Kick-off: holder arm for rigid endoscopes

Our customer supplies endoscopes to neurosurgery theatres and wants to sell a holding arm with them. Today an assistant holds the scope for an hour or more, and it drifts. We will build a passive arm that mounts on the operating table: the surgeon moves it by hand and it then stays put. Volume is 150 a year.

What it must do:
- Carry a scope and camera of 1 kg, and hold 20 N at the point where the scope is gripped, that weight included, in any direction without slipping.
- Reach 400 mm in plan from its place on the rail.
- Let the surgeon tilt the scope 30 degrees every way without resetting the rest of the arm.
- Be freed, moved and locked again with one gloved hand. The part held must be no more than 45 mm wide or high.
- Stay rigid if any supply fails. A knock must not free it while a scope is in the patient.
- Weigh less than 4.5 kg, so that one nurse can fit it.
- Last 20,000 releases between services. The customer's technicians must be able to restore a worn hold with hand tools.

What it meets:
- The table's side rail, 25 x 10 mm, with edges from sharp to R3.
- The scope's neck, 11 mm in diameter.
- Theatre nitrogen or air, 0.69 to 0.85 MPa in 4 mm tube, is at the table if you want it.

The arm is draped in use and wiped down afterwards. Whatever touches the scope must come off for the autoclave.

Factory cost should stay under 5,000 euros. We are a small precision machine shop: there is no money for moulds or dies at this volume, and two fitters build and set every arm by hand.

## Design

**What 20 N means at each joint**

The load is small, but the levers are long. I lay the arm out straight and work back from the scope. The grip point is 109 mm from the wrist, 276 mm from the elbow and 327 mm from the shoulder. With 20 N there, and an estimate of the arm's own weight, the wrist must hold about 2.5 N m, the elbow 7 and the shoulder 8.4. An upright swivel under the shoulder sees only a sideways push: with the elbow leaned outward, 20 N x 339 mm = 6.8 N m. The first joint at the table sees 20 N x 521 mm = 10.4 N m.

**Which joints the surgeon frees**

Freeing every joint at once would drop the whole arm into one hand. I split it. Near the table, two links of 120 and 62 mm are set before the operation and clamped by knobs. Beyond them are four joints that one hand frees together: a swivel, a shoulder, an elbow ball and a wrist ball. The wrist tilts 33 degrees and the elbow 40.

A third ball at the base would replace swivel and shoulder, but its stem would limit the swing. The two plain axes give 320 degrees of swivel and 180 of shoulder.

**Springs lock, gas frees**

Gas-applied brakes let go when the supply fails, so springs must lock and something else must free them. Electric release would bring wires and a power supply to a wet, draped arm. Gas is already at the table.

The difficulty is size. The wrist brake needs about 1,600 N. If a piston fought that directly at 0.69 MPa, it would need 1,600 / 0.69 = 2,320 mm², a 54 mm bore. The wrist housing is 38 mm outside.

So I put levers between spring and brake. Disc springs push a piston back with 200 to 220 N. Two ears on the piston pull the tails of two levers, and their noses press the brake. The arms are 17.2 and 1.7 mm, 10 to 1; I allow for friction and count on 8. The wrist's 26 mm piston gives 366 N at the lowest pressure, against 240 N of spring at full stroke.

**One lever pack for four locks**

The cost aim settles this. Four tailored brakes would mean four sets of small hardened pieces. Instead, all four locks use the same lever (eight an arm) and the same pressure plate, and three share a lever plate. Swivel and shoulder are identical inside, although the swivel needs less.

Levers and lever plates are 420 stainless, hardened to 48 HRC. Pistons are hard-anodised 7075 aluminium. Pressure plates are laser-cut from spring stainless.

**Cones and balls that hold but don't stick**

A flat disc at 14 mm radius would hold 1,680 N x 0.1 x 14 mm = 2.35 N m when greased. A 12 degree cone divides that by sin 12°, which gives 11.3 N m. Tan 12° is 0.21, twice the greased friction, so the cone lets go. The rotor is ground 420 stainless and runs in a bronze ring, so the cone is bearing and brake in one.

The elbow ball is 40 mm and the wrist ball 28 mm. Each is squeezed between a bronze ring and the seat of its cap, which begin 22 and 20 degrees from the ball's equator. I estimate 11 N m at the elbow and 5.8 at the wrist with wet faces, still to be tested.

**Links and table clamp**

Friction is hopeless at the links: 1,400 N from the knob at 8.35 mm radius holds 1.2 N m at a friction of 0.1. Face teeth with 60 degree gaps hold 1,400 x 8.35 mm / tan 30° = 20 N m without friction. The price is steps of 10 degrees. A knob is eased 1.25 turns and its link lifted 1 mm to reset it.

The links are 24 x 9 mm stainless. Through the first link's 15 mm bore, where the face teeth leave 7.8 mm of thickness, about 16 N m on 91 mm³ gives 175 MPa, against the 205 MPa or so at which annealed 303 yields.

A 20 mm bar slides along the rail's direction to place the arm. Round 4 mm keys stop it rolling in its clamps. The bar's tilt also has face teeth: about 22 N m of load against 2,000 N x 12.5 mm / tan 30° = 43 N m. The rail clamp hooks on anywhere along the rail, and its hook and jaw slope at 45 degrees, so one screw takes up play both ways.

**Valve in the hand, gas through the joints**

The forearm is the handle. An orange acetal paddle presses a three-port spool valve inside it. Pressed, the valve feeds all four locks; released, it vents them. A valve at the table would still need a control line back to the hand.

The spool stands across the forearm, and the wrist and elbow take gas along its centre line, so the handle stays about 38 mm wide and high over paddle, guards and cock. Two guards flank the paddle, and a quarter-turn cock shuts the feed, so that a knock does nothing while it is shut.

Two 4 mm tubes run in one sleeve over the elbow, feed and return. Elbow roll stops at 120 degrees each way so that they can't wind up. Swivel and shoulder take gas through the shoulder's drilled spindle, so only the supply tube, which hangs free from the table to the upper member, has to follow their turns.

The return tube is also their way to vent, and if it were pinched they would stay free. So the upper member has a 0.4 mm bleed on their side of the tube. The two locks, their drillings and the tube hold about 5.5 cm³, and the bleed passes some 20 cm³ a second. From 0.85 MPa down to 0.1, or 0.95 to 0.2 absolute, takes 5.5 / 20 x ln(0.95 / 0.2) = 0.43 s. The narrowest drilling before the bleed has 14 times its area, so nearly all of the 0.69 MPa still reaches the pistons, which need 240 N / 610 mm² = 0.39 MPa. The bleed uses about 10 litres of gas a minute, but only while the paddle is pressed.

**Materials and processes**

With no moulds or dies, everything we make is turned, milled or laser-cut, except two wound coil springs. Housings and forearm are 6061 aluminium and the upper member 7075, to save weight where it hangs furthest out. The table adapter is stainless. Seals, disc springs, fittings, link bushes, standard screws and pins are bought.

**The end that goes to the autoclave**

A fluted nut pushes a sleeve along a drawbar until the 11 mm neck is tight in a hook. The clamp slides off a dovetail. The coupling behind it unscrews from the wrist ball. Coupling, shank, drawbar and sleeve are 316 stainless.

**Building and resetting**

The fitters build each lever pack on the bench, with its springs pressed together, and load it as one piece. Then come shim, pressure plate, brake and cap or ring. A 2.5 mm hole in each housing lets a wire gauge read the piston's gap with the lock shut. Shims are ground in steps of 0.01 mm, and each step moves the piston 0.1 mm. A technician restores a worn lock the same way.

**Check against the brief**

The thumb valve, taller post, second bleed, and covers and seals called for below are not in the model that follows; all hold up its release.

- 20 N, with a 1 kg scope: met by calculation. Needed and available: tilt 22 and 43 N m, first link 10.4 and 20, swivel 6.8 and 11.3, shoulder 8.4 and 11.3, elbow 7 and 11, wrist 2.5 and 5.8. The brake figures rest on a friction of 0.1, to be tested.
- Reach 400 mm: met where the links can swing over the table, with about 480 mm past the rail; missed beside a thick mattress, where about 300 mm is left, see below.
- Scope tilt 30 degrees: met, 33.
- One hand, 45 mm: the size is met, about 38 mm. The paddle frees and locks all four joints, but the weight that the hand then carries, scope included, must be worked out and tried before release.
- Rigid without supply: met, as springs lock all four joints. With the return tube pinched, swivel and shoulder lock through the bleed, by calculation within a second; that time is to be tested.
- Knock: met with the cock shut; missed with it open, when only the guards protect the paddle. A sprung thumb valve opposite the paddle must replace the cock and vent as the paddle's does, so that only a closed hand frees the arm; it has to fit within 45 mm.
- Mass under 4.5 kg: met, estimated at 4.0 kg with a scope sheath.
- Rail: met; R3 edges need the jaw 1.8 mm higher than drawn, and it has 2 mm.
- Neck: met; the hook's seat is 11 mm wide, and the nut closes it by up to 2.5 mm.
- Gas: met; springs a quarter over their 240 N take 300 N of the wrist piston's 366 N at 0.69 MPa, and tubes and fittings are rated for 1 MPa.
- 20,000 releases: to be tested. The pistons have 1 to 1.5 mm of reserve, which takes up a tenth as much brake wear.
- Resetting with hand tools: met, by gauge and a set of ready-ground shims.
- Autoclave: the parts come off; repeated cycles are to be tested.
- Cost: not costed; parts and fitters' hours must be added up against the 5,000 euros before release. The shared lever pack and the absence of tooling serve it.

The first is a trade-off I accept if the hand's load proves light enough; the others stay open and call for changes:
- Nothing balances the freed arm, so the hand carries it.
- A blocked bleed shows only when the return tube is pinched too, and swivel and shoulder then stay free. Gas blows through it at every release, and at each service the technicians pinch the tube with the arm freed, let go of the paddle and see that both joints lock. Between services a blockage stays hidden, so a second bleed must be added.
- The elbow ball's groove is shielded from splashes but not sealed, so the arm relies on its drape. That is off when the arm is wiped down, so wiping isn't shown to be safe: the groove needs a cover or seal, and the open gauge and vent holes need covers that still let the springs' rooms breathe.
- The first link's underside is only 50 mm above the rail's centre, so beside a thick mattress the links must stay outside the table's edge, which costs reach over the patient. The first post must grow to clear the mattress, by a height to be taken from the customer's tables; its bending and the tilt teeth must then be worked out again.

design.py (build123d, millimetres) builds the pieces and their assembly, and ends with product, the parts list, where each made piece names the folder of its shop programs. Its other words: bodies: what moves as one, the first standing still; joins: how the copies of a body hold; joints: a tree, each at 0 in the pose drawn; flexible: thin and springy; stops: copies that meet at the end of a range; followers: pushed along until they touch; springs: their two ends; cables: drawn only; order: each copy with the way it comes from, and how far; show: about six seconds of the product at work; stands: false if it is held, hung or bolted down; mounted: what a wall, door or bench holds; pushed: stays until it is moved on; bends: pressed aside as the other moves; carries: the load of its use; yearly: how many are made in a year; spec: the ratings, loads, sizes and flows of such a product; turn: leaves its place by turning; drives: what moves each axis; tools: tool points with their payload. Part 1 of 4:

FILE: design.py
"""Table-mounted endoscope holder arm. Springs lock the swivel, the shoulder and two ball joints; gas frees them all while the paddle is pressed."""

from math import asin, atan2, cos, degrees, hypot, pi, radians, sin, sqrt, tan
from types import SimpleNamespace

from build123d import *


# Fits and shop standards
RUN = 0.04  # running clearance, off the shaft's diameter
SLIP = 0.02  # the same for a ground tenon that is pushed home by hand
PRESS = 0.03  # interference, on the shaft's diameter
GRIP = 0.02  # a bought pin's seat is reamed so much under the pin
CLOSE_IN = 0.03  # a thin bush's bore shrinks so much as it is pressed in
LEAD = 0.5  # lead-in chamfer
EDGE = 0.3  # small chamfer
ROOT = 0.5  # radius in the slots of hardened pieces
SEAL_LEAD = 30  # slope of the lead-ins that O-rings pass
POINT = 0.5 / tan(radians(59))  # height of a 118 degree drill point, in diameters
PITCH = {2: 0.4, 2.5: 0.45, 3: 0.5, 4: 0.7, 5: 0.8, 6: 1, 8: 1.25}  # ISO 261 coarse threads
FINE = 1  # pitch of all fine threads
CLEARANCE = {2: 2.4, 2.5: 2.9, 3: 3.4, 4: 4.5, 5: 5.5, 6: 6.6, 10: 10.5}  # ISO 273
CAP_HEAD = {2.5: 4.5, 3: 5.5, 4: 7, 5: 8.5}  # ISO 4762
SUNK_HEAD = {2: 4.48, 2.5: 5.6, 3: 6.72, 4: 8.96, 5: 11.2}  # ISO 10642
HEAD_SINK, RING_SINK = 3.3, 3  # depth of the counterbores for M3 and M2.5 heads
HEX_KEY = {2: 1.3, 2.5: 2, 3: 2.5, 4: 3, 5: 4}
GLAND = {1: (0.8, 1.3), 1.5: (1.25, 2)}  # O-ring cord: depth and width of its groove
SPINDLE_RING, SPOOL_RING, COCK_RING, NOSE_RING, PIPE_RING = 7.8, 3.3, 4.2, 6, 2.3  # bores of the small O-rings, which are stretched under 6 %
DOWEL_D, DOWEL_L, DOWEL_IN = 2.5, 6, 3.5  # ISO 2338 guide and stop pins, and how deep they are pressed
SPRING_PIN_SPREAD = 0.04  # ISO 8752 spring pins stand in the holes of hardened pieces and wherever a pair clocks two pieces, and press on their holes
GAS_D, PORT_M, PORT_DEPTH, VENT_D = 2.5, 5, 4.5, 2  # drillings, and M5 ports for 4 mm tube
FACE_SEAL_D, FILTER_D, FILTER_T, FILTER_SEAT = 5, 5, 1.5, 4.8  # recess of a 3 x 1 O-ring; sintered discs and their seats
BARB_THREAD, BARB_HEX, BARB_HEX_H, BARB_L, BARB_NUT = 3.5, 7, 3, 6, 6.5  # a nut locks the tube on each barb
BEND_AXIS, BEND_H, BEND_REACH = 6.5, 10.5, 12  # the same fitting as an elbow
TUBE_D, SLEEVE_D, TIE_D, TIE_TAIL_D = 4, 11, 2.5, 1

LINK_ONE_ANGLE, LINK_TWO_ANGLE, SHOULDER_DIP = 20, 10, 4
FOREARM_YAW, FOREARM_ROLL, WRIST_RISE = 23, 21, 5
KNOB_TURNS = (-4, 38)
TOGGLE_POSES = ((0, 0), (-60, 70), (-105, 65))  # rail, pinch and hub screw: turn of the screw, fold of its handle

# Table adapter
RAIL_H, RAIL_T, RAIL_EDGE = 25, 10, 1.5  # European operating-table side rail, 25 x 10; the jaw shuts on edges from sharp to R3, and on the US rail, 28.6 x 9.5
RAIL_FACE, RAIL_CLAMP_Y, RAIL_CLAMP_TOP, RAIL_CLAMP_BOTTOM, RAIL_CORNER = -11.5, 40, 23.5, -43, 3.2
RAIL_RECESS_D, RAIL_RECESS_Z = 10, -37  # the rail screw's head runs in a recess of the clamp's foot
RAIL_HOOK_BACK, RAIL_HOOK_ROOF, RAIL_HOOK_TIP = -28, 16.5, 10  # hook and jaw slope at 45 degrees, and draw the rail's far edges against the face
JAW_T, JAW_SOLE, JAW_SEAT, JAW_PIN_Z = 13.5, -24.5, -14.5, -21
JAW_OPEN, JAW_SPARE, JAW_WALL, JAW_WALL_TOP = 6.5, 2, 8, -16.2  # wide open, the clamp hooks on anywhere along the rail
BAR_D, BAR_WALL, BAR_L, BAR_SPARE = 20, 2.5, 356, 3
BAR_CAP_D, BAR_CAP_T, BAR_PLUG_D, BAR_PLUG_L = 25, 5, 15.5, 10
KEY_D, KEY_L, KEY_R, KEY_PLAY = 4, 30, 10.6, 0.06  # round keys in the bar clamp and in the carrier, so that the arm can't roll over
CARRIER_KEY_ANGLE = 135  # round the bar, from the key under it
SERRATION_D, SERRATION_BORE, SERRATION_H, SERRATION_FLOOR = 30, 20, 3, 1.5  # face teeth of the tilt; their pitch plane stands so high
TEETH, TOOTH_ANGLE, TOOTH_TIP, TILT_LIFT = 36, 60, 0.65, 2
COLLAR_OD, RELIEF_D, SLIT = 28, 3.5, 1.5  # both clamps round the bar; the relief is the hinge of the slit
CLAMP_L, CLAMP_LUG, CLAMP_TOP, PINCH_Z, CLAMP_FILLET = 44, 7, 22.5, 17, 4.5
HUB_FACE, HUB_Z, HUB_BOTTOM = 9, -18, -29
HUB_CAP_D, HUB_CAP_NOSE, HUB_CAP_L = 21, 16, 11.5
CARRIER_AT, CARRIER_L, CARRIER_TOP = 108, 33, 20.5
CARRIER_LUG, CARRIER_BOTTOM, CARRIER_SCREW_Z, CARRIER_SEAT = 8, -24, -17.5, 4.1
TOGGLE_M, TOGGLE_D, TOGGLE_H, TOGGLE_PIN_Z = 6, 9, 17, 13
TOGGLE_SHORT, TOGGLE_LONG, TOGGLE_THREAD = 17, 48, 13
FORK_W, FORK_FLOOR, TONGUE_W = 3.2, 4.3, 3  # the floor lies this far under the pin
HANDLE_D, HANDLE_TIP, HANDLE_L, HANDLE_FLAT, HANDLE_FOLD = 6.5, 5, 38, 7, 95
BAR_HEIGHT = HANDLE_L + TOGGLE_PIN_Z + TOGGLE_SHORT - JAW_SOLE - HUB_Z  # the rail screw's handle hangs lowest

# Swing joints: each link turns on its post's journal, and the knob draws their face teeth together
LINK_ONE_L, LINK_TWO_L, LINK_W, LINK_T, LINK_CORNER, LINK_EDGE = 120, 62, 24, 9, 2, 0.6
POST_D, POST_ONE_H, POST_TWO_H = 19, 12, 19
SPIGOT_D, SPIGOT_L, SPIGOT_FLAT, POST_SCREW_Z = 14, 8, 6.2, -4.5  # pressed in, with a set screw on its flat
SWING_TIP, SWING_LIFT, POST_GAPS, LINK_GAPS = 0.45, 1, (10.5, 7.2), (6.5, 9.7)  # steps of 10 degrees; 20 N m with 2 N m on the knob and no friction on the teeth
JOURNAL_D, JOURNAL_PLAY, JOURNAL_H = 10, 0.03, 18.5  # from the link's underside
SWING_BUSH_D, SWING_BUSH_L, BELL_SPIGOT_D, BELL_SPIGOT_L, BELL_WEB = 12, 15, 15, 7.5, 2
KNOB_M, KNOB_D, KNOB_NECK, KNOB_NECK_H, KNOB_H = 6, 35, 13, 4, 12
KNOB_LOBES, KNOB_ROOT, KNOB_SCALLOP = 4, 11.5, 13
STUD_THREAD, STUD_NECK, STUD_END, KNOB_LIFT, KEEPER_DROP = 8, 3.6, 4.8, 2, 6.5  # the keeper screw, so far under the link, runs in the stud's neck
KEEPER_ANGLES = (-50, 110)
BELL_D, BELL_FOOT, BELL_TOP, BELL_H, KNOB_WASHER_T = 24, 22, 16, 12, 1
DOVETAIL_ANGLE, DOVETAIL_PLAY, DOVETAIL_DEPTH = 60, 0.1, 6
SHOE_L, SHOE_W, SHOE_FLOOR, FOOT_W, FOOT_H, FOOT_SPOT = 30, 22, 1.5, 22, 7, 7
SHOE_SCREW_Z, SHOE_SPOT_D = 2.7, 4.4  # above the shoe's floor

# Lever pack, alike in all four locks. Disc springs push a piston back, its two ears pull the tails of two levers, and their noses press the brake with 8 times the force;
PRESSURE_D, PRESSURE_BORE, PRESSURE_T = 28, 18, 1
LEVER_Y, LEVER_W, LEVER_H, LEVER_R, RIDGE_HALF = 7, 5, 3.6, 2.5, 1.2
LEVER_NOSE, LEVER_FULCRUM, LEVER_PULL, LEVER_ENDS = -9.7, -8, 9.2, (-10.6, 10.2)  # 10 to 1 without friction
LEVER_BELLY, LEVER_KNEE, LEVER_TAIL, LEVER_SWING = (-4.5, 0.75), (5, 3.35), 1.9, 7  # cranked over the wrist's ball; the tail is free to swing so many degrees
LEVER_ROOM, LEVER_PLAY, LEVER_ENTRY, POCKET_CORNER = 6.4, 0.7, 3.1, 1.6
LEVER_LAND, POCKET_STEP, POCKET_STEP_Z = -6.9, -1, 6.2  # behind the fulcrum's land, the pocket falls away from the lever in two steps
EAR_D, EAR_CORNER, EAR_FRONT, EAR_SILL, EAR_TOP, EAR_PLAY = 26, (4.5, 1.6), 1.5, 3.8, 7.6, 0.7
STROKE = 1.2  # with its levers level, a piston stands so far off the lever plate. A lock's own `stroke` lifts the noses a tenth as far, and its `reserve` to the floor takes up a tenth as much wear
PLATE_PIN_GAP = 0.3  # the pressure plate's pin is pressed in until it ends so far behind the brake, which backs off toward it when freed
SHIM_Z, SHIM_T = 1.2, 0.8  # shims are ground from 0.5 to 1.1 in steps of 0.01, and each step moves the locked piston 0.1
GAUGE_D, GAUGE_Z = 2.5, 8.1  # a wire gauge reads the stroke from outside, with the lock built and shut: shim it to `stroke` or 0.1 more, and again at 1.8 (balls) or 2 (cones)
PLATE_BACK, PLATE_FLOOR, SPRING_SEAT, PLATE_BORE, PLATE_RECESS = 7.2, 7.8, 8.8, 8.4, 12
PLATE_PIN_R, PLATE_FLAT, PLATE_RELIEF = 12.8, 15.2, (2.7, 6.4)
PACK_BORE, PACK_SHIM, POCKET_D, BOSS_D = 31.6, 29.6, 20.5, 20.2
DISC = SimpleNamespace(od=20, id=10.2, t=0.5, free=1.15)  # DIN 2093 C20, stainless; its curve is flat, and its force +25 % at the most
FULL_STACK = SimpleNamespace(fitted=0.75, count=10)  # 220 N locked, 240 N at full stroke
ROTARY_STACK = SimpleNamespace(fitted=0.79, count=10)  # 210 N locked, 240 N at full stroke
LIGHT_STACK = SimpleNamespace(fitted=0.83, count=6)  # 200 N locked, 240 N at full stroke

# Rotary locks (swivel and shoulder): the levers press the rotor's cone into the retaining ring; z runs inward from the ring's outer face
ROTARY = SimpleNamespace(pack=9, bore=PACK_BORE, piston=29, crown=3, cord=1.5, stroke=1.6, reserve=1.1, stack=ROTARY_STACK)  # 420 N at 0.69 MPa; a cone sinks further into its ring than a ball
COLUMN_D, SWIVEL_RISE, SHOULDER_RISE = 21, 27, 41.5
RING_D, RING_RIM, RING_RECESS, RING_FLOOR, RING_GAP = 43, 5.2, 3.5, 4.3, 0.4  # the ring's pilot clamps shim and lever plate, so its rim stands off the housing
RING_SCREW_R, RING_SCREW_ANGLES, RING_DOWEL_ANGLES = 18.4, (0, 50, 130, 180, 230, 310), (25, 205)
STOP_D, STOP_L, STOP_IN, STOP_R, STOP_RECESS_R, RING_MOUTH = 4, 10, 6.5, 12.7, 14.9, 22.8  # end stops for 15 N m
SWIVEL_RANGE = 160
SHOULDER_LOW, SHOULDER_HIGH = -70, 110  # from the level
CONE_D, CONE_Z, CONE_ANGLE = 27.2, 4.7, 12
NECK_Z, LOCK_L = 3, 34
SPINDLE_D, SPINDLE_TIP, SPINDLE_ROOM, SPINDLE_SEAL_AT = 8, 35.5, 36.5, 1.5
BUSH_D, BUSH_L, BUSH_PRESS, CHANNEL_W, CHANNEL_DEPTH = 11, 4.2, 0.06, 2.5, 0.8  # the gas comes past the bush in this channel
ROTOR_SCREW_R, ROTOR_DOWEL_R = 6, 6.3
COLUMN_H = SWIVEL_RISE + NECK_Z - SHOE_FLOOR
SWIVEL_D, SWIVEL_FLANGE_Z, SWIVEL_STEP_Z, SWIVEL_PILOT = 34, 10, 18.8, 31
TURRET_SCREW_AT, TURRET_SCREW_Z, TURRET_RING, DRUM_DRILL = 7.2, 32.4, 27, 3  # an O-ring lies round the four screws
DRUM_D, DRUM_BACK, DRUM_FRONT = 42, 46.5, 23  # from the swivel's axis
LEG_W, LEG_DROP, LEG_INSET, LEG_GAP = 15, 36.2, 0.8, 0.2
DISC_COVER_D, DISC_COVER_T, DISC_COVER_DROP, DISC_SCREW_AT = 25, 2.5, 7, 9

# Upper member and inlet block, in the shoulder's axes
MEMBER_FACE, MEMBER_T, MEMBER_R, MEMBER_SOLE = -0.5, 18, 20.5, -19.5
ELBOW_AT, ARM_RISE, ARM_TOP, ARM_CHIN = (48, 16.5, 2), 20, 8, 16
STEM_D, STEM_L, TENON_D, TENON_L, TENON_M, TENON_FLAT = 12, 25, 10, 13, 6, 4.2  # a set screw from below bears in a notch of the tenon
BLOCK_X, BLOCK_L, BLOCK_H, BLOCK_T, BLOCK_RISE = -17, 28, 24, 20, 3.5
BLOCK_SCREWS, BLOCK_SCREW_GRIP = ((-4, -5), (7, -5)), 15
FEED_X, FEED_Y, GALLERY_Z, INLET_X, INLET_ANGLE = -9, 7, -12.5, -26, 225
INLET_AXIS, INLET_REACH, INLET_BODY = 12, 18.5, 10.5  # push-in elbow
TIE_EYE, TIE_EYE_D = (21, -12), 3.5
BLEED_D, BLEED_SINK = 0.4, 2.5  # vents swivel and shoulder if the return tube is pinched; a wider drilling leaves it a short web

# Ball locks: the levers press a bronze ring on the ball, and the ball into its cap
BAND, SEAT, WIPER = 22, 20, 27  # latitudes on the ball: where the ring and the cap's seat begin, too steep to stick, and of the wiper
ELBOW = SimpleNamespace(
    r=20, hollow=18, stem=STEM_D, swing=40, dome=24, od=56, face=5, thread=50, step=11.5, skirt=45.2, wedge_bore=21,
    pack=18.1, bore=48.4, piston=ROTARY.piston, crown=2, cord=1.5, stroke=STROKE, reserve=1.5, stack=FULL_STACK)  # 455 N at 0.69 MPa; 1800 N hold 11 N m when wet, at a friction of 0.1
WRIST = SimpleNamespace(
    r=14, hollow=12, stem=8.5, swing=33, dome=16.3, od=38, face=-5.5, thread=35, step=0.5, skirt=28.5, wedge_bore=18,
    pack=11.4, bore=PACK_BORE, piston=EAR_D, crown=1.7, cord=1, stroke=STROKE, reserve=1, stack=LIGHT_STACK)  # 365 N at 0.69 MPa; 1600 N hold 5.8 N m when wet
GAUGE_ANGLE, GUIDE_PIN_R, ELBOW_VENT_Z, ELBOW_VENT_ANGLE, PLATE_SCREW_Z = 150, 19.5, 23.5, 20, 15
RIDER_T, RIDER_TRACK, RIDER_DOG, RIDER_TAB, RIDER_TAB_R, ROLL_LUG = 2.5, 1.55, 2, 2.5, 18.3, 5  # a rider, keyed in the elbow ball's groove, turns in the cap until its dog meets the bronze ring's lug
ELBOW_ROLL, ROLL_CENTRE = 120, 60  # each way from where the hose lies straight; the rider's tab then stands so far round from the paddle
GROOVE_W, GROOVE_ENDS, GROOVE_LIP, LIP_ENDS = 4, (-50, 80), 0.4, (-48, 67)  # latitudes toward the stem, under which the groove ends; its lips are rounded and polished as far as the wiper comes
SHUTTER_REACH, SHUTTER_HEEL, SHUTTER_NOTCH = 39, 3.5, 4.4  # the tab carries a shutter, which fills the groove under the cap's seat and the wiper at every tilt
ELBOW_BAND, ELBOW_NECK, ELBOW_DOWEL_AT, ELBOW_PIN_L, SPANNER_Z = (9, 28), 23, 8.3, 14, -6
BOLT_M, BOLT_HEX, BOLT_HEAD, BOLT_SEAT, BOLT_ROOM, BOLT_WASHER, BOLT_NOSE, BOLT_TIP = 10, 13, 3.5, 42.6, 20, (14, 1), 7, 70  # the elbow's hollow bolt
WRIST_BACK, WRIST_NECK, WRIST_M, WRIST_PIN_L, KEY_SCREW_Z = 22.2, 28, 5, 8, 33.5
CLIP_ANGLE, CLIP_W, CLIP_SEAT, CLIP_T, CLIP_SCREW_Z, CLIP_END, CLIP_KNOB, CLIP_BOSS = 210, 6, 18.4, 2.6, 11, 34, 6.5, 6

# Forearm; x runs from the elbow's centre, z out of the face with the paddle
FOREARM_L, FOREARM_REAR, FOREARM_FRONT, FOREARM_W, FOREARM_H = 167, 48, 126, 26, 28
FOREARM_EDGE, HEEL_L, HEEL_H = 1.2, 10, 2.5
GUARD_T = 3
GUARD_OUTLINE = ((90, 8), (90, 13.5), (120, 22), (140, 22), (143, 18), (140, 11), (130, 8))
ROOM_REAR, ROOM_STEP, ROOM_FRONT, ROOM_W, ROOM_NECK, ROOM_TOP, ROOM_CORNER = 60, 67, 123, 21, 11, 12, 3.2
WINDOW_X, WINDOW_FLOOR = 106, 8.4
HOSE_NOTCH_X, HOSE_NOTCH_W, HOSE_NOTCH_FLOOR, HOSE_PANEL = 62, 9.6, 6.4, (59.5, 17, 0.3)
GROMMET_AT, GROMMET_SLOPE, GROMMET_L, GROMMET_WALL = (59.5, 9.75), 20, 10, 1  # pinched in the notch, it grips both tubes
NOSE_D, NOSE_L, NOSE_THREAD, NOSE_GAP, KEYWAY_FLOOR = 16, 9.5, 9.8, 0.1, 5.2  # the wrist's pilot; the housing is drawn onto its end
COVER_T, COVER_REAR, COVER_FRONT, COVER_W = 1.5, 59, 124.5, 23.4
COVER_SCREWS = [(x, side * y) for x, y in ((63.3, 8.5), (111, 6.6)) for side in (1, -1)]
PADDLE_W, PADDLE_PIN, PADDLE_BOSS, PADDLE_T, PADDLE_SWING = 20, (84, 9), 2.7, 2.3, 5.2
PADDLE_CREST = ((120, 17.2), (128, 21.7), (137, 21.2))
PADDLE_KNEE, PADDLE_PAD = (125, 18), (112, 120.5)  # its underside clears the wrist's neck, and bears on the spool
CLEAR = 0.05  # beside faces that slide past each other

# Three-port valve and lock cock, in the forearm's axes
VALVE_X, VALVE_REAR, VALVE_STEP, VALVE_W, VALVE_TOP, VALVE_LOW = 116.5, 95, 111.8, 19.2, 9.5, 4.5
VALVE_PORTS_W, VALVE_PORTS_END = 20.6, 99.5  # the block is wider round its ports than behind the cock's clip
VALVE_SOLE = COVER_T - FOREARM_H / 2
LAND_D, LAND_HALF, LAND_DRILL, CHAMBER_D, VALVE_DRILL, VALVE_STROKE = 5, 3, 1.5, 7, 2, 3
WORK_PORT_Y, FEED_PORT_Z, EXHAUST_Z = -6.2, -7, 6
PIPE_D, PIPE_BORE, PIPE_SOCKET, PIPE_SEAL_AT = 4, 1.4, 4.5, 1.6  # a pipe plugs into the valve and into the elbow's bolt
VALVE_SCREWS = [(side * 6.2, -8.9) for side in (1, -1)]
SPOOL_STEM, SPOOL_TOP, SPOOL_SOLE, SPOOL_HEAD, SPOOL_COLLAR, SPOOL_SEALS = 3, 13, -5.2, 5.9, 4.9, (4.8, -1.9)
GUIDE_T, PLUG_M, PLUG_HEAD, PLUG_HEAD_T, PLUG_FLATS, PLUG_RELIEF, PLUG_SEAL_T, PLUG_FLOOR = 2, 8, 11.5, 2, 10, 1.2, 1, -13.3
PLUG_THREAD = SPOOL_SOLE - VALVE_STROKE - VALVE_SOLE  # the plug's end is the spool's stop
VALVE_SPRING = SimpleNamespace(od=4.4, wire=0.45, coils=5, free=12, fitted=SPOOL_SOLE - PLUG_FLOOR)
COCK_X, COCK_D, COCK_SEAL_Y, COCK_CLIP_Y, WING_D, WING_W, WING_H = 105.5, 6, 4.5, -10.4, 14, 6, 8.5
COCK_END, COCK_SEAT_L = 4.5, 5  # the feed's barb squeezes a rubber seat 1 mm onto the plug

# Coupling and scope clamp; x runs from the wrist's centre
BALL_FLAT, STEM_TEETH, STEM_TIP, STEM_M, STEM_THREAD = 13.2, 12, 0.4, 4, 11  # one screw and face teeth join the coupling to the ball, and the drawbar to the shank, so that all comes apart to be cleaned
STEM_GAPS, BALL_GAPS, SLIDE_STOP, SLIDE_STOP_OUT = (5.3, 1.2), (1.2, 4.4), (7.5, -5), 2  # a pin ends the slide, and keeps the clamp from going in upside down
COUPLING_BACK, COUPLING_FLOOR, COUPLING_LIP, COUPLING_FRONT = 19.5, 23.5, 30, 32
COUPLING_W, COUPLING_BOTTOM, COUPLING_TOP, COUPLING_SHOULDER, SLIDE_W = 20, -13.5, 21.5, 14, 20
THUMB_M, THUMB_X, THUMB_SPOT, THUMB_L, THUMB_D, THUMB_H = 5, 27, 7, 17, 11.5, 12.5
SHANK_D, SHANK_HEAD, SHANK_END, SHANK_TEETH, SHANK_SCREW_X = 11, 30.5, 48, 49.5, 28.2
DRAWBAR_D, DRAWBAR_START, DRAWBAR_THREAD, DRAWBAR_STEP, DRAWBAR_NECK = 10, 51.2, 66, 92, 13
HOOK_START, HOOK_END, HOOK_H, HOOK_LIP = 112.5, 126, 14, 8.5
SCOPE_X, SCOPE_OFFSET, SCOPE_NECK, CLAMP_TRAVEL = 109, 5, 11, 2.5
NUT_REAR, NUT_FRONT, NUT_REAR_D, NUT_D, NUT_BELLY, NUT_FRONT_D = 47, 72.5, 15, 23.4, 60, 20.8
NUT_FLUTES, NUT_FLUTE_D, NUT_FLUTE_ROOT, WASHER_T = 6, 14, 10.2, 0.5
SLEEVE_FLARE_X, SLEEVE_FLARE_D, SLEEVE_NOSE_D, SLEEVE_SEAT = 92.5, 23.5, 17, 80
CLAMP_SPRING = SimpleNamespace(od=12.4, wire=0.9, coils=4, free=22, fitted=DRAWBAR_STEP - SLEEVE_SEAT)
SHEATH_D, SHEATH_L, DEPTH_MARK = 6.8, 176, 10

UP = (Align.CENTER, Align.CENTER, Align.MIN)
ALONG_X = Location(Plane((0, 0, 0), x_dir=(0, 0, 1), z_dir=(1, 0, 0)))
ALONG_Y, OVER = Rot(-90, 0, 0), Rot(180, 0, 0)
CUT = Mode.SUBTRACT


# Features. Each works at the current locations; holes run along -z.
def facing(at, out):
    """The place of a hole whose mouth is at `at` and looks toward `out`."""
    return Location(Plane(at, z_dir=out))


def polar(r, angle, z=0):
    return Vector(r * cos(radians(angle)), r * sin(radians(angle)), z)


def turned(*corners, mode=Mode.ADD):
    """Revolves a sketch about z. A corner is (diameter, z), or (diameter, z, chamfer)."""
    points, outline = [Vector(c[0] / 2, c[1]) for c in corners], []
    for k, (corner, point) in enumerate(zip(corners, points)):
        beside = (points[k - 1], points[(k + 1) % len(points)])
        outline += [point + (p - point).normalized() * corner[2] for p in beside] if corner[2:] and corner[2] else [point]
    with BuildPart(mode=Mode.PRIVATE) as feature:
        with BuildSketch(Plane.XZ):
            Polygon(*outline, align=None)
        revolve(axis=Axis.Z)
    add(feature.part, mode=mode)


def ring(inner, outer, z0, z1, edge=0, mode=Mode.ADD):
    turned((inner, z0, edge), (outer, z0, edge), (outer, z1, edge), (inner, z1, edge), mode=mode)


def drilled(d, depth, point=True, lead=0):
    """A hole that ends in the drill's point, or flat (through holes too), with a lead-in at its mouth."""
    mouth = [(d + 2 * lead, 2), (d + 2 * lead, 0), (d, -lead)] if lead else [(d, 2)]
    turned((0, 2), *mouth, (d, -depth), (0, -depth - point * POINT * d), mode=CUT)


def socket_for_seal(d, depth, lead=0.35):
    """A flat-bottomed bore that an O-ring is pushed into."""
    turned((0, 2), (d + 2 * lead, 2), (d + 2 * lead, 0), (d, -lead / tan(radians(SEAL_LEAD))), (d, -depth), (0, -depth), mode=CUT)


def tapped(m, depth, pitch=None):
    """A blind thread; the core hole runs two pitches further."""
    pitch = pitch or PITCH[m]
    drilled(m, depth, point=False)
    drilled(round((m - pitch) * 20) / 20, depth + 2 * pitch)


def counterbored(m, head_depth, depth):
    drilled(CLEARANCE[m], depth, point=False)
    drilled(CAP_HEAD[m] + 0.5, head_depth, point=False)


def countersunk(m, depth, sunk=0.1, d=None):
    d = d or CLEARANCE[m]
    drilled(d, depth, point=False, lead=(SUNK_HEAD[m] - d) / 2 + sunk)


def dowel_hole(depth=DOWEL_IN, grip=GRIP):
    drilled(DOWEL_D - grip, depth + 0.6)


def seal_groove(bore, z, cord):
    """Groove in a shaft for an O-ring that seals in `bore`."""
    depth, width = GLAND[cord]
    ring(bore - 2 * depth, bore + 1, z - width / 2, z + width / 2, mode=CUT)


def round_pocket(start, end, width, floor):
    """A pocket along x that opens toward -z, with its roots rounded for the quench."""
    with BuildPart(mode=Mode.PRIVATE) as pocket:
        with BuildSketch():
            with Locations(((start + end) / 2, 0)):
                RectangleRounded(end - start, width, POCKET_CORNER)
        extrude(amount=floor)
        fillet(pocket.edges().group_by(Axis.Z)[-1], ROOT)
    add(pocket.part, mode=CUT)


def dovetail(width, height, land=0):
    """Outline of a dovetail that stands on y = 0; `land` blunts the edges of a male one."""
    lean = 1 / tan(radians(DOVETAIL_ANGLE))
    half = [(width / 2 - land * lean, 0), (width / 2 - land * lean, land)] if land else [(width / 2, 0)]
    half.append((width / 2 - height * lean, height))
    return half + [(-x, y) for x, y in reversed(half)]


def bar_seat(length):
    """The bar's bore along y, with its lead-ins and the relief on which the slit closes."""
    for side in (1, -1):
        with Locations(facing((0, side * length / 2, 0), (0, side, 0))):
            drilled(BAR_D, length / 2, point=False, lead=LEAD)
    with Locations(facing((BAR_D / 2, length / 2, 0), (0, 1, 0))):
        drilled(RELIEF_D, length, point=False)


def tooth_slope(count):
    """The roots of face teeth fall away from the centre of their pitch plane."""
    return tan(radians(90 / count)) / tan(radians(TOOTH_ANGLE / 2))


def tooth_gaps(count, radii, between=False, blind=False):
    """Radial V gaps in a face that looks up, with z = 0 as pitch plane. The first lies on x, or half a pitch on; a blind one ends in the cutter's cone."""
    (start, end), slope, half = radii, tooth_slope(count), 2 * tan(radians(TOOTH_ANGLE / 2))
    section, run = Plane((end, 0, -end * slope), x_dir=(0, 1, 0), z_dir=(1, 0, 0)), Vector(start - end, 0, (end - start) * slope)
    with BuildPart(mode=Mode.PRIVATE) as gap:
        with BuildSketch(section):
            Polygon((0, 0), (half, 2), (-half, 2), align=None)
        extrude(amount=run.length, dir=run.normalized())
        if blind:
            with BuildSketch(section):
                Polygon((0, 0), (half, 2), (0, 2), align=None)
            revolve(axis=Axis((end, 0, 0), (0, 0, start - end)), revolution_arc=180)
    with PolarLocations(0, count, between * 180 / count):
        add(gap.part, mode=CUT)


SERRATION_GAPS = (SERRATION_D / 2 + 1, SERRATION_BORE / 2 - 1)


def serrated_boss(between):
    """A boss on z = 0 with a ring of face teeth."""
    tip = SERRATION_H + TOOTH_TIP
    with BuildPart(mode=Mode.PRIVATE) as boss:
        turned((0, 0), (SERRATION_D, 0), (SERRATION_D, tip), (SERRATION_BORE, tip), (SERRATION_BORE, SERRATION_FLOOR), (0, SERRATION_FLOOR))
        with Locations((0, 0, SERRATION_H)):
            tooth_gaps(TEETH, SERRATION_GAPS, between)
    add(boss.part)


def post_seat(at, wall):
    """Seat of a post's spigot, and the thread of its set screw."""
    with Locations(at):
        drilled(SPIGOT_D, SPIGOT_L + 0.5, point=False, lead=LEAD)
    with Locations(facing(Vector(at) + Vector(0, wall, POST_SCREW_Z), (0, 1, 0))):
        drilled(4, wall, point=False)


def screw_square(r, z, out):
    """Four places at 45 degrees to the axes."""
    return [facing(polar(r, 45 + 90 * k, z), (0, 0, out)) for k in range(4)]


def ring_places(angles, z, out):
    return [facing(polar(RING_SCREW_R, angle, z), (0, 0, out)) for angle in angles]


def rotor_dowels(z, out):
    return [facing((0, side * ROTOR_DOWEL_R, z), (0, 0, out)) for side in (1, -1)]


# Table adapter
JAW_BACK, JAW_X, JAW_FLOOR = RAIL_FACE - JAW_T, RAIL_FACE - JAW_T / 2, JAW_SOLE - JAW_OPEN


def rail_slope(z):
    """The point at a height on the slope of the hook, or of the jaw; they touch the rail's rounded far edges."""
    return RAIL_FACE - RAIL_T + abs(z) - RAIL_H / 2 + (2 - sqrt(2)) * RAIL_EDGE, z


def make_rail_clamp():
    back, width = JAW_BACK - JAW_WALL, DOWEL_D + 0.2
    with BuildPart() as clamp:
        with BuildSketch(Plane.XZ) as outline:
            inner = [rail_slope(RAIL_HOOK_ROOF), (RAIL_FACE, RAIL_HOOK_ROOF), (RAIL_FACE, JAW_FLOOR), (JAW_BACK, JAW_FLOOR)]
            outer = [(back, RAIL_CLAMP_BOTTOM), (0, RAIL_CLAMP_BOTTOM), (0, RAIL_CLAMP_TOP), (RAIL_HOOK_BACK, RAIL_CLAMP_TOP)]
            Polygon((RAIL_HOOK_BACK, RAIL_HOOK_TIP), rail_slope(RAIL_HOOK_TIP), *inner, (JAW_BACK, JAW_WALL_TOP), (back, JAW_WALL_TOP), *outer, align=None)
            fillet([outline.vertices().sort_by_distance(corner)[0] for corner in inner + outer], RAIL_CORNER)
        extrude(amount=RAIL_CLAMP_Y / 2, both=True)
        with BuildSketch(Plane.YZ.offset(back)):  # the jaw's pin runs here
            with Locations((0, JAW_PIN_Z + (JAW_SPARE - JAW_OPEN) / 2)):
                SlotOverall(JAW_SPARE + JAW_OPEN + DOWEL_D, width, rotation=90)
        extrude(amount=JAW_WALL + 1, mode=CUT)
        with Locations(Plane.YZ):
            serrated_boss(False)
            drilled(TOGGLE_M, -RAIL_FACE, point=False)
        with Locations(facing((JAW_X, 0, RAIL_CLAMP_BOTTOM), (0, 0, -1))):
            drilled(TOGGLE_M, JAW_FLOOR - RAIL_CLAMP_BOTTOM + 1, point=False)
            drilled(RAIL_RECESS_D, RAIL_RECESS_Z - RAIL_CLAMP_BOTTOM, point=False)
    return clamp.part


def make_rail_jaw():
    front, back = RAIL_FACE - CLEAR, JAW_BACK + CLEAR
    with BuildPart() as jaw:
        with BuildSketch(Plane.XZ) as outline:
            Polygon((front, JAW_SOLE), (front, JAW_SEAT), rail_slope(JAW_SEAT), rail_slope(-RAIL_HOOK_TIP), (back, -RAIL_HOOK_TIP), (back, JAW_SOLE), align=None)
            fillet([*outline.vertices().group_by(Axis.Y)[0], outline.vertices().sort_by_distance(rail_slope(JAW_SEAT))[0]], RAIL_CORNER)
        extrude(amount=RAIL_CLAMP_Y / 2, both=True)
        with Locations(facing((back, 0, JAW_PIN_Z), (-1, 0, 0))):
            dowel_hole()
    return jaw.part


def make_bar_clamp():
    r = COLLAR_OD / 2
    with BuildPart() as clamp:
        with BuildSketch(Plane.XZ) as outline:
            Circle(r)
            Rectangle(2 * CLAMP_LUG, CLAMP_TOP, align=(Align.CENTER, Align.MIN))
            Polygon((-r, 0), (-r, HUB_BOTTOM), (HUB_FACE, HUB_BOTTOM), (HUB_FACE, 0), align=None)
            fillet([v for v in outline.vertices() if abs(hypot(v.X, v.Y) - r) < 0.01 and abs(v.Y) > 1], CLAMP_FILLET)
            fillet([v for v in outline.vertices() if v.Y > CLAMP_TOP - 0.1 or (v.Y < HUB_BOTTOM + 0.1 and v.X > 0)], 1)
        extrude(amount=CLAMP_L / 2, both=True)
        bar_seat(CLAMP_L)
        Box(SLIT, CLAMP_L, CLAMP_TOP, align=UP, mode=CUT)
        with Locations(facing((CLAMP_LUG, 0, PINCH_Z), (1, 0, 0))):
            drilled(CLEARANCE[TOGGLE_M], CLAMP_LUG, point=False)
            drilled(TOGGLE_M, r + CLAMP_LUG, point=False)
            Cylinder(TOGGLE_D / 2 + 0.5, r, align=UP, mode=CUT)  # spot face
        with Locations(facing((0, CLAMP_L / 2, -KEY_R), (0, 1, 0))):
            drilled(KEY_D - GRIP, (CLAMP_L + KEY_L) / 2 + 0.6)
        with Locations(Plane((-r, 0, HUB_Z), x_dir=(0, 1, 0), z_dir=(-1, 0, 0))):
            serrated_boss(True)
            drilled(CLEARANCE[TOGGLE_M], COLLAR_OD, point=False)
        with Locations(facing((HUB_FACE, 0, HUB_Z), (1, 0, 0))):
            Cylinder(HUB_CAP_D / 2 + 0.2, r, align=UP, mode=CUT)  # seat of the hub cap
    return clamp.part


def make_hub_cap():
    bore = CLEARANCE[TOGGLE_M]
    with BuildPart() as cap:
        turned((bore, 0, EDGE), (HUB_CAP_D, 0, EDGE), (HUB_CAP_D, 6.5), (HUB_CAP_NOSE, HUB_CAP_L - 1), (HUB_CAP_NOSE - 2, HUB_CAP_L), (bore, HUB_CAP_L, EDGE))
        ring(HUB_CAP_D - 3, HUB_CAP_D, 2.5, 4, mode=CUT)
    return cap.part


def toggle_screw(length):
    with BuildPart() as screw:
        turned((0, -length), (TOGGLE_M, -length, 0.7), (TOGGLE_M, 0), (TOGGLE_D, 0, EDGE), (TOGGLE_D, TOGGLE_H, 1), (0, TOGGLE_H))
        with Locations((0, 0, TOGGLE_PIN_Z - FORK_FLOOR)):
            Box(TOGGLE_D + 1, FORK_W, TOGGLE_H, align=UP, mode=CUT)
        with Locations(facing((0, TOGGLE_D / 2, TOGGLE_PIN_Z), (0, 1, 0))):
            drilled(DOWEL_D, TOGGLE_D, point=False)
    return screw.part


def make_clamp_screw():
    return toggle_screw(TOGGLE_SHORT)


def make_hub_screw():
    return toggle_screw(TOGGLE_LONG)


def make_toggle_handle():
    r = HANDLE_D / 2
    with BuildPart() as handle:
        turned((0, -r), (HANDLE_D, -r, 1.8), (HANDLE_D, HANDLE_FLAT + 2), (HANDLE_TIP, HANDLE_L, LEAD), (0, HANDLE_L))
        with Locations(*[(0, side * (TONGUE_W + HANDLE_D) / 2, -r) for side in (1, -1)]):
            Box(HANDLE_D + 1, HANDLE_D, HANDLE_FLAT + r, align=UP, mode=CUT)
        with Locations(facing((0, r, 0), (0, 1, 0))):
            drilled(DOWEL_D, HANDLE_D, point=False)  # tight on its pin, so that the handle stays as it is folded
    return handle.part


CARRIER_ON_BAR = BAR_SPARE + CLAMP_L / 2 + CARRIER_AT
KEYWAY_END = CARRIER_ON_BAR - (CLAMP_L + CARRIER_L - KEY_L) / 2 + 1
CARRIER_KEY = Rot(0, CARRIER_KEY_ANGLE, 0) * Pos(0, 0, -KEY_R)


def make_bar():
    bore, seat = BAR_D - 2 * BAR_WALL, BAR_PLUG_L + 1
    with BuildPart() as bar:
        ring(bore, BAR_D - RUN, 0, BAR_L)
        with Locations(facing((0, 0, 0), (0, 0, -1)), (0, 0, BAR_L)):
            drilled(BAR_PLUG_D, seat, point=False, lead=EDGE)
        with Locations((0, KEY_R - KEY_PLAY, KEYWAY_END)):
            Cylinder(KEY_D / 2, KEYWAY_END, align=(Align.CENTER, Align.CENTER, Align.MAX), mode=CUT)
            Sphere(KEY_D / 2, mode=CUT)
        with Locations(Rot(0, 0, CARRIER_KEY_ANGLE) * Pos(0, KEY_R - KEY_PLAY, CARRIER_ON_BAR)):
            Cylinder(KEY_D / 2, KEY_L, mode=CUT)
            with Locations(*[(0, 0, side * KEY_L / 2) for side in (1, -1)]):
                Sphere(KEY_D / 2, mode=CUT)
    return bar.part


def make_bar_cap():
    plug = BAR_PLUG_D + PRESS
    with BuildPart() as cap:
        turned((0, -BAR_PLUG_L), (plug, -BAR_PLUG_L, LEAD), (plug, 0), (BAR_CAP_D, 0, EDGE), (BAR_CAP_D, BAR_CAP_T, 1.2), (0, BAR_CAP_T))
    return cap.part


def make_carrier():
    r = COLLAR_OD / 2
    with BuildPart() as carrier:
        with BuildSketch(Plane.XZ) as outline:
            Circle(r)
            Rectangle(COLLAR_OD, CARRIER_TOP, align=(Align.CENTER, Align.MIN))
            Rectangle(2 * CARRIER_LUG, -CARRIER_BOTTOM, align=(Align.CENTER, Align.MAX))
            fillet([v for v in outline.vertices() if abs(hypot(v.X, v.Y) - r) < 0.01 and v.Y < -1], CLAMP_FILLET)
            fillet([v for v in outline.vertices() if v.Y > CARRIER_TOP - 0.1 or v.Y < CARRIER_BOTTOM + 0.1], 1)
        extrude(amount=CARRIER_L / 2, both=True)
        bar_seat(CARRIER_L)
        with Locations((0, 0, CARRIER_BOTTOM)):
            Box(SLIT, CARRIER_L, -CARRIER_BOTTOM, align=UP, mode=CUT)
        with Locations(CARRIER_KEY * facing((0, CARRIER_L / 2, 0), (0, 1, 0))):
            drilled(KEY_D + 0.1, CARRIER_L, point=False)
        post_seat((0, 0, CARRIER_TOP), CARRIER_L / 2)
        with Locations(facing((r, 0, CARRIER_SCREW_Z), (1, 0, 0))):
            counterbored(5, r - CARRIER_SEAT, r)
            drilled(5, COLLAR_OD, point=False)
    return carrier.part


# Swing joints
def post(height, keeper):
    top, spigot, tips, journal = height + JOURNAL_H, SPIGOT_D + PRESS, height + 2 * SWING_TIP, JOURNAL_D - CLOSE_IN - JOURNAL_PLAY
    with BuildPart() as part:
        turned((0, -SPIGOT_L), (spigot, -SPIGOT_L, LEAD), (spigot, 0), (POST_D, 0, EDGE), (POST_D, tips), (journal, tips), (journal, top, LEAD), (0, top))
        for z in (0, tips):
            fillet(part.edges().filter_by(GeomType.CIRCLE).filter_by_position(Axis.Z, z - 0.01, z + 0.01).sort_by(SortBy.RADIUS)[0], LEAD)
        with Locations((0, 0, height + SWING_TIP)):
            tooth_gaps(TEETH, POST_GAPS, blind=True)
        with Locations((0, SPIGOT_FLAT, POST_SCREW_Z)):
            Box(SPIGOT_D, 2, 4.5, align=(Align.CENTER, Align.MIN, Align.CENTER), mode=CUT)
        with Locations((0, 0, top)):
            tapped(KNOB_M, STUD_THREAD + 2.5)
            drilled(KNOB_M - PITCH[KNOB_M], JOURNAL_H + KEEPER_DROP + KNOB_LIFT + 3.5)
        with Locations(facing(polar(POST_D / 2, keeper, height - KEEPER_DROP), polar(1, keeper))):
            drilled(3, POST_D / 2, point=False)
    return part.part


def make_first_post():
    return post(POST_ONE_H, KEEPER_ANGLES[0])


def make_second_post():
    return post(POST_TWO_H, KEEPER_ANGLES[1])


LINK_TEETH = Pos(0, 0, SWING_TIP) * OVER


def link_bar(reach, round_end=False):
    with BuildPart() as bar:
        with BuildSketch() as outline:
            with Locations(((reach - LINK_W / 2) / 2, 0)):
                Rectangle(reach + LINK_W / 2, LINK_W)
            fillet([v for v in outline.vertices() if v.X < 0 or not round_end], LINK_CORNER)
            if round_end:
                with Locations((reach, 0)):
                    Circle(LINK_W / 2)
        extrude(amount=LINK_T)
        chamfer(bar.edges().filter_by(Plane.XY), LINK_EDGE)
        with Locations((0, 0, LINK_T)):
            drilled(BELL_SPIGOT_D, LINK_T, point=False, lead=EDGE)
        with Locations(LINK_TEETH):
            tooth_gaps(TEETH, LINK_GAPS, between=True, blind=True)
    return bar.part


def make_first_link():
    with BuildPart() as link:
        add(link_bar(LINK_ONE_L, round_end=True))
        post_seat((LINK_ONE_L, 0, LINK_T), LINK_W / 2)
        with Locations((LINK_ONE_L, 0, LINK_T)):
            drilled(SPIGOT_D, LINK_T, point=False)
    return link.part


def make_second_link():
    floor = LINK_T + SHOE_FLOOR
    with BuildPart() as link:
        add(link_bar(LINK_TWO_L + SHOE_L / 2 + 1))
        with BuildSketch(Plane.XY.offset(LINK_T)):
            with Locations((LINK_TWO_L, 0)):
                RectangleRounded(SHOE_L, SHOE_W, 1.5)
        extrude(amount=SHOE_FLOOR + DOVETAIL_DEPTH)
        with BuildSketch(Plane.XZ):
            with Locations((LINK_TWO_L, floor)):
                Polygon(*dovetail(FOOT_W, DOVETAIL_DEPTH), align=None)
        extrude(amount=LINK_W, both=True, mode=CUT)
        with Locations(facing((LINK_TWO_L + SHOE_L / 2, 0, floor + SHOE_SCREW_Z), (1, 0, 0))):
            drilled(4, SHOE_L / 2, point=False)
    return link.part


KNOB_SEAT = LINK_T + BELL_H + KNOB_WASHER_T
POST_TOP = KNOB_SEAT - JOURNAL_H  # how far a post ends under its knob


def make_star_knob():
    thread, keeper = -POST_TOP - STUD_THREAD, -KNOB_SEAT - KEEPER_DROP
    catch = keeper - 1.5 - KNOB_LIFT
    with BuildPart() as knob:
        turned((0, catch - 1.3), (STUD_END, catch - 1.3, EDGE), (STUD_END, catch), (STUD_NECK, catch), (STUD_NECK, keeper + 2), (STUD_END, keeper + 2), (STUD_END, thread), (KNOB_M, thread + 0.6),
               (KNOB_M, 0), (KNOB_NECK, 0, EDGE), (KNOB_NECK, KNOB_NECK_H), (KNOB_D, KNOB_NECK_H + 1.5, 1.2), (KNOB_D, KNOB_H - 1.2, 1.2), (KNOB_NECK, KNOB_H), (0, KNOB_H))
        with BuildSketch() as waste:
            Circle(KNOB_D / 2 + 1)
            with BuildSketch(mode=CUT) as star:
                Circle(KNOB_D / 2 + 0.2)
                with PolarLocations(KNOB_ROOT + KNOB_SCALLOP, KNOB_LOBES, 45):
                    Circle(KNOB_SCALLOP, mode=CUT)
                fillet(star.vertices(), 2)
        extrude(waste.sketch, amount=KNOB_H, mode=CUT)
    return knob.part


def make_bell_collar():
    """Pressed into its link, it carries the bush."""
    bore, seat, spigot = CLEARANCE[KNOB_M], SWING_BUSH_D - GRIP, BELL_SPIGOT_D + PRESS
    with BuildPart() as bell:
        turned((seat, -BELL_SPIGOT_L, EDGE), (spigot, -BELL_SPIGOT_L, EDGE), (spigot, 0), (BELL_FOOT, 0, EDGE), (BELL_FOOT, 3.5), (BELL_D, 3.5, EDGE), (BELL_D, 5.5),
               (BELL_TOP + 2, BELL_H - 3), (BELL_TOP + 2, BELL_H, 1), (bore, BELL_H, EDGE), (bore, BELL_H - BELL_WEB), (seat, BELL_H - BELL_WEB))
        ring(BELL_FOOT - 3, BELL_D, 2, 3.5, mode=CUT)
    return bell.part


# Lever pack
LEVER_PLACES = [Rot(0, 0, turn) * Pos(0, LEVER_Y, 0) for turn in (0, 180)]
PLATE_FRONT, LAND_Z, EAR_WAY = SHIM_Z + SHIM_T, PRESSURE_T + LEVER_H, 2 * POCKET_CORNER
POCKET_STEPS = ((LEVER_ENDS[0] - LEVER_PLAY, LAND_Z), (LEVER_LAND, POCKET_STEP_Z), (POCKET_STEP, PLATE_FLOOR))  # where each begins, and its floor


def stack_end(j):
    return SPRING_SEAT + j.stack.count * j.stack.fitted


def piston_rim(j):
    return PLATE_BACK + j.stroke


def setback(j):
    return j.stroke - STROKE


def piston_back(j):
    return stack_end(j) + j.crown


def cylinder_floor(j):
    return j.pack + piston_back(j) + j.reserve


def piston_seal_z(j):
    return piston_back(j) - GLAND[j.cord][1] / 2 - 0.8


def make_pressure_plate():
    with BuildPart() as plate:
        with BuildSketch():
            Circle(PRESSURE_D / 2)
            with PolarLocations(0, 2), Locations(Vector(EAR_CORNER) - (EAR_PLAY, EAR_PLAY)):  # room for the piston's ears
                Rectangle(PRESSURE_D, PRESSURE_D, align=Align.MIN, mode=CUT)
            Circle(BOSS_D / 2)
            Circle(PRESSURE_BORE / 2, mode=CUT)
            SlotCenterPoint((0, PRESSURE_D / 2), (0, PLATE_PIN_R), DOWEL_D + 0.2, mode=CUT)  # a pin in the lever plate keeps it from turning
        extrude(amount=PRESSURE_T)
    return plate.part


def shim(bore, j):
    with BuildPart() as part:
        ring(bore, j.bore - 0.1, 0, SHIM_T)
    return part.part


def make_shim():
    return shim(PACK_SHIM, ROTARY)


def make_elbow_shim():
    return shim(ELBOW.skirt, ELBOW)


def ridge(x, z, up, start, end):
    """Three points of a round ridge with its crest at (x, z); up is 1 or -1."""
    return [(u, z - up * (LEVER_R - sqrt(LEVER_R**2 - (u - x) ** 2))) for u in (start, x, end)]


def make_lever():
    """It rocks on three round ridges: its nose stands on z = 0, its fulcrum bears on the lever plate's land, and its tail on the sill of the piston's ear."""
    (first, last), (knee, belly), sill = LEVER_ENDS, LEVER_KNEE, EAR_SILL - PRESSURE_T
    nose = ridge(LEVER_NOSE, 0, -1, first, LEVER_NOSE + RIDGE_HALF)
    tail = ridge(LEVER_PULL, sill, -1, LEVER_PULL - sqrt(LEVER_R**2 - (LEVER_R + sill - belly) ** 2), last)
    fulcrum = ridge(LEVER_FULCRUM, LEVER_H, 1, LEVER_FULCRUM + RIDGE_HALF, LEVER_FULCRUM - RIDGE_HALF)
    back = belly + LEVER_TAIL
    with BuildPart() as lever:
        with BuildSketch(Plane.XZ) as outline:
            with BuildLine():
                ThreePointArc(*nose)
                Polyline(nose[-1], LEVER_BELLY, LEVER_KNEE, tail[0])
                ThreePointArc(*tail)
                Polyline(tail[-1], (last, back - (last - knee) * tan(radians(LEVER_SWING))), (knee, back), fulcrum[0])
                ThreePointArc(*fulcrum)
                Polyline(fulcrum[-1], (first, fulcrum[-1][1]), nose[0])
            make_face()
            fillet([outline.vertices().sort_by_distance(root)[0] for root in (nose[-1], LEVER_KNEE, tail[0], fulcrum[0], fulcrum[-1])], POCKET_CORNER)
        extrude(amount=LEVER_W / 2, both=True)
    return lever.part

def lever_pose(j):
    """In a lock with a longer stroke, the levers stand tipped toward the piston."""
    middle = Vector((LEVER_NOSE + LEVER_FULCRUM) / 2, 0, LEVER_H / 2)
    tip = degrees(asin(setback(j) / (LEVER_PULL - middle.X)))
    return Pos(0, 0, PRESSURE_T) * Pos(middle) * Rot(0, -tip, 0) * Pos(-middle)


def lever_plate(j):
    """Each lever goes in tail first, through the entry at its nose, and drops into its pocket."""
    d, r = j.bore - 0.1, (POCKET_D + EAR_D) / 4
    start, end = degrees(asin((EAR_CORNER[1] - EDGE) / r)), 90 - degrees(asin((EAR_CORNER[0] - EDGE) / r))
    with BuildPart() as plate:
        turned((PLATE_RECESS, PLATE_FRONT), (d, PLATE_FRONT), (d, PLATE_BACK, 0.2), (BOSS_D, PLATE_BACK), (BOSS_D, SPRING_SEAT), (PLATE_BORE, SPRING_SEAT), (PLATE_BORE, PLATE_FLOOR),
               (PLATE_RECESS, PLATE_FLOOR))
        fillet(plate.edges().filter_by_position(Axis.Z, PLATE_FLOOR - 0.01, PLATE_FLOOR + 0.01).sort_by(SortBy.RADIUS)[-1], ROOT)
        with BuildSketch():  # the piston's ears pass here
            with PolarLocations(0, 2):
                SlotArc(Edge.make_circle(r, start_angle=start, end_angle=end), EAR_WAY)
        extrude(amount=SPRING_SEAT, mode=CUT)
        with Locations(*LEVER_PLACES):
            for x, floor in ((-j.bore, LEVER_ENTRY), *POCKET_STEPS):
                round_pocket(x, LEVER_ENDS[1] + LEVER_PLAY, LEVER_ROOM, floor)
        with Locations((0, PLATE_PIN_R, PLATE_BACK)):
            drilled(DOWEL_D, PLATE_BACK, point=False)
    return plate.part


def make_lever_plate():
    with BuildPart() as plate:
        add(lever_plate(WRIST))
        split(bisect_by=Plane.YZ.offset(PLATE_FLAT), keep=Keep.BOTTOM)  # the wrist's set screw bears here
    return plate.part


def make_elbow_lever_plate():
    with BuildPart() as plate:
        add(lever_plate(ELBOW))
        ring(ELBOW.bore - 1.1, ELBOW.bore, *PLATE_RELIEF, mode=CUT)  # leads the springs' air to the vent
        with Locations((GUIDE_PIN_R, 0, PLATE_BACK)):
            drilled(DOWEL_D + 0.1, PLATE_BACK, point=False)
    return plate.part


def piston_ear(j):
    """The lever's tail lies in its window, on a sill between two relieved corners, with room for the whole stroke behind it."""
    rim, top, cutter, relief = PLATE_BACK + STROKE, EAR_TOP + setback(j), 2.1, 0.25
    with BuildPart() as ear:
        turned((POCKET_D, EAR_FRONT, LEAD), (EAR_D - 2 * RUN, EAR_FRONT, EDGE), (EAR_D - 2 * RUN, rim), (POCKET_D, rim))
        with Locations(EAR_CORNER):
            Box(EAR_D, EAR_D, rim, align=Align.MIN, mode=Mode.INTERSECT)
        with BuildSketch(Plane.YZ):
            with Locations((LEVER_Y, top)):
                Rectangle(LEVER_ROOM - cutter, top - EAR_SILL, align=(Align.CENTER, Align.MAX))
            with Locations((LEVER_Y, (top + EAR_SILL - relief) / 2)), GridLocations(LEVER_ROOM - cutter, 0, 2, 1):
                SlotOverall(top - EAR_SILL + relief, cutter, rotation=90)
        extrude(amount=EAR_D, mode=CUT)
    return ear.part


def piston(j):
    """A cup that guides the springs; its rim meets the lever plate at full stroke."""
    d, rim, ear = j.piston - 2 * RUN, piston_rim(j), piston_ear(j)
    with BuildPart() as part:
        turned((POCKET_D, rim), (d, rim, EDGE * (j.piston > EAR_D)), (d, piston_back(j), EDGE), (0, piston_back(j)), (0, stack_end(j)), (POCKET_D, stack_end(j)))
        seal_groove(j.piston, piston_seal_z(j), j.cord)
        with Locations((0, 0, setback(j))), PolarLocations(0, 2):
            add(ear)
    return part.part


def make_piston():
    seal, (depth, width) = stack_end(ROTARY) + SPINDLE_SEAL_AT, GLAND[1]
    with BuildPart() as part:
        add(piston(ROTARY))
        with Locations((0, 0, piston_back(ROTARY))):
            drilled(SPINDLE_D + RUN, ROTARY.crown, point=False, lead=EDGE)
        ring(0, SPINDLE_D - RUN + 2 * depth, seal - width / 2, seal + width / 2, mode=CUT)
    return part.part


def cylinder_outline(j):
    """The corners of the step that bears the lever plate, and of the piston's bore; that is relieved until past the gauge hole, to spare the O-ring."""
    step, relief = j.pack + PLATE_BACK, j.pack + GAUGE_Z + GAUGE_D / 2 + 0.15
    return (j.bore, step), (j.piston + 0.7, step), (j.piston + 0.7, relief), (j.piston, relief + 0.8), (j.piston, cylinder_floor(j)), (0, cylinder_floor(j))


def gauge_hole(j, wall, angle):
    """It looks into the gap between lever plate and piston, and vents the springs' room."""
    with Locations(facing(polar(wall, angle, j.pack + GAUGE_Z), polar(1, angle))):
        drilled(GAUGE_D, wall - j.piston / 2, point=False)


# Rotary locks
def make_column():
    with BuildPart() as column:
        with BuildSketch(Plane.XZ):
            Polygon(*dovetail(FOOT_W - DOVETAIL_PLAY, FOOT_H, land=0.6), align=None)
        extrude(amount=SHOE_W / 2, both=True)
        turned((0, FOOT_H), (COLUMN_D, FOOT_H), (COLUMN_D, COLUMN_H, EDGE), (0, COLUMN_H))
        with BuildSketch(Plane.XY.offset(COLUMN_H - NECK_Z)) as lug:  # the swivel's stop
            Circle(COLUMN_D / 2)
            SlotCenterPoint((STOP_R / 2, 0), (STOP_R, 0), STOP_D)
            fillet([v for v in lug.vertices() if 1 < v.X < COLUMN_D / 2 - 0.1], 1.05)
        extrude(amount=NECK_Z - EDGE)
        with Locations(*screw_square(ROTOR_SCREW_R, 0, -1)):
            counterbored(3, HEAD_SINK, COLUMN_H)
        with Locations(*rotor_dowels(COLUMN_H, 1)):
            dowel_hole(grip=0)
        with Locations(facing((FOOT_SPOT, 0, SHOE_SCREW_Z), (1, 0, 0))):
            Cylinder(SHOE_SPOT_D / 2, FOOT_W, align=UP, mode=CUT)  # the shoe's screw seats here
    return column.part


def cone_d(z):
    return CONE_D + 2 * (z - CONE_Z) * tan(radians(CONE_ANGLE))


def make_rotor():
    spindle, back = SPINDLE_D - RUN, ROTARY.pack
    with BuildPart() as rotor:
        turned((GAS_D, NECK_Z), (COLUMN_D, NECK_Z, EDGE), (COLUMN_D, CONE_Z), (CONE_D, CONE_Z, EDGE), (cone_d(back), back, EDGE), (spindle, back, 0.4),
               (spindle, LOCK_L), (spindle - 1.1, SPINDLE_TIP), (GAS_D, SPINDLE_TIP))
        with Locations(facing((0, 0, NECK_Z), (0, 0, -1))):
            drilled(FACE_SEAL_D, GLAND[1][0], point=False)
        with Locations(*screw_square(ROTOR_SCREW_R, NECK_Z, -1)):
            drilled(3, back - NECK_Z, point=False)
        with Locations(*rotor_dowels(NECK_Z, -1)):
            dowel_hole(DOWEL_L - DOWEL_IN + 0.2, grip=0)
    return rotor.part


RING_BACK, RING_END = RING_RIM - RING_GAP, ROTARY.pack + SHIM_Z


def make_retaining_ring():
    pilot = ROTARY.bore - RUN
    with BuildPart() as part:
        turned((RING_MOUTH, 0), (RING_D, 0, LEAD), (RING_D, RING_BACK, EDGE), (pilot, RING_BACK), (pilot, RING_END, 0.2), (cone_d(RING_END), RING_END),
               (cone_d(RING_FLOOR), RING_FLOOR), (RING_MOUTH, RING_FLOOR))
        with BuildSketch() as recess:  # the column's lug or the shoulder's stop pins run here, and meet the lug that is left on +x
            Circle(STOP_RECESS_R)
            root = STOP_D / 2 / sin(radians(180 - SWIVEL_RANGE))
            flank = polar(RING_D / 2, 180 - SWIVEL_RANGE)
            Polygon((root, 0), (root + flank.X, -flank.Y), (root + flank.X, flank.Y), align=None, mode=CUT)
            fillet([v for v in recess.vertices() if v.X > root + 1], 1.6)
        extrude(amount=RING_RECESS, mode=CUT)
        with Locations(*ring_places(RING_SCREW_ANGLES, 0, -1)):
            counterbored(2.5, RING_SINK, RING_RIM)
        with Locations(*ring_places(RING_DOWEL_ANGLES, RING_BACK, 1)):
            dowel_hole(DOWEL_L - DOWEL_IN + 0.1, grip=0)
    return part.part


def make_spindle_bush():
    with BuildPart() as part:
        ring(SPINDLE_D + CLOSE_IN, BUSH_D + BUSH_PRESS, 0, BUSH_L, edge=0.25)
        with Locations((BUSH_D / 2, 0, 0)):
            Box(2 * CHANNEL_DEPTH, CHANNEL_W, BUSH_L, align=UP, mode=CUT)
    return part.part


def lock_cavity(gauge_angle, wall):
    """The bores of a rotary lock."""
    turned((0, RING_RIM), (ROTARY.bore + 2 * LEAD, RING_RIM), (ROTARY.bore, RING_RIM + LEAD), *cylinder_outline(ROTARY), mode=CUT)
    with Locations(facing((0, 0, cylinder_floor(ROTARY)), (0, 0, -1))):
        drilled(BUSH_D, SPINDLE_ROOM - cylinder_floor(ROTARY), point=False, lead=EDGE)
    gauge_hole(ROTARY, wall, gauge_angle)
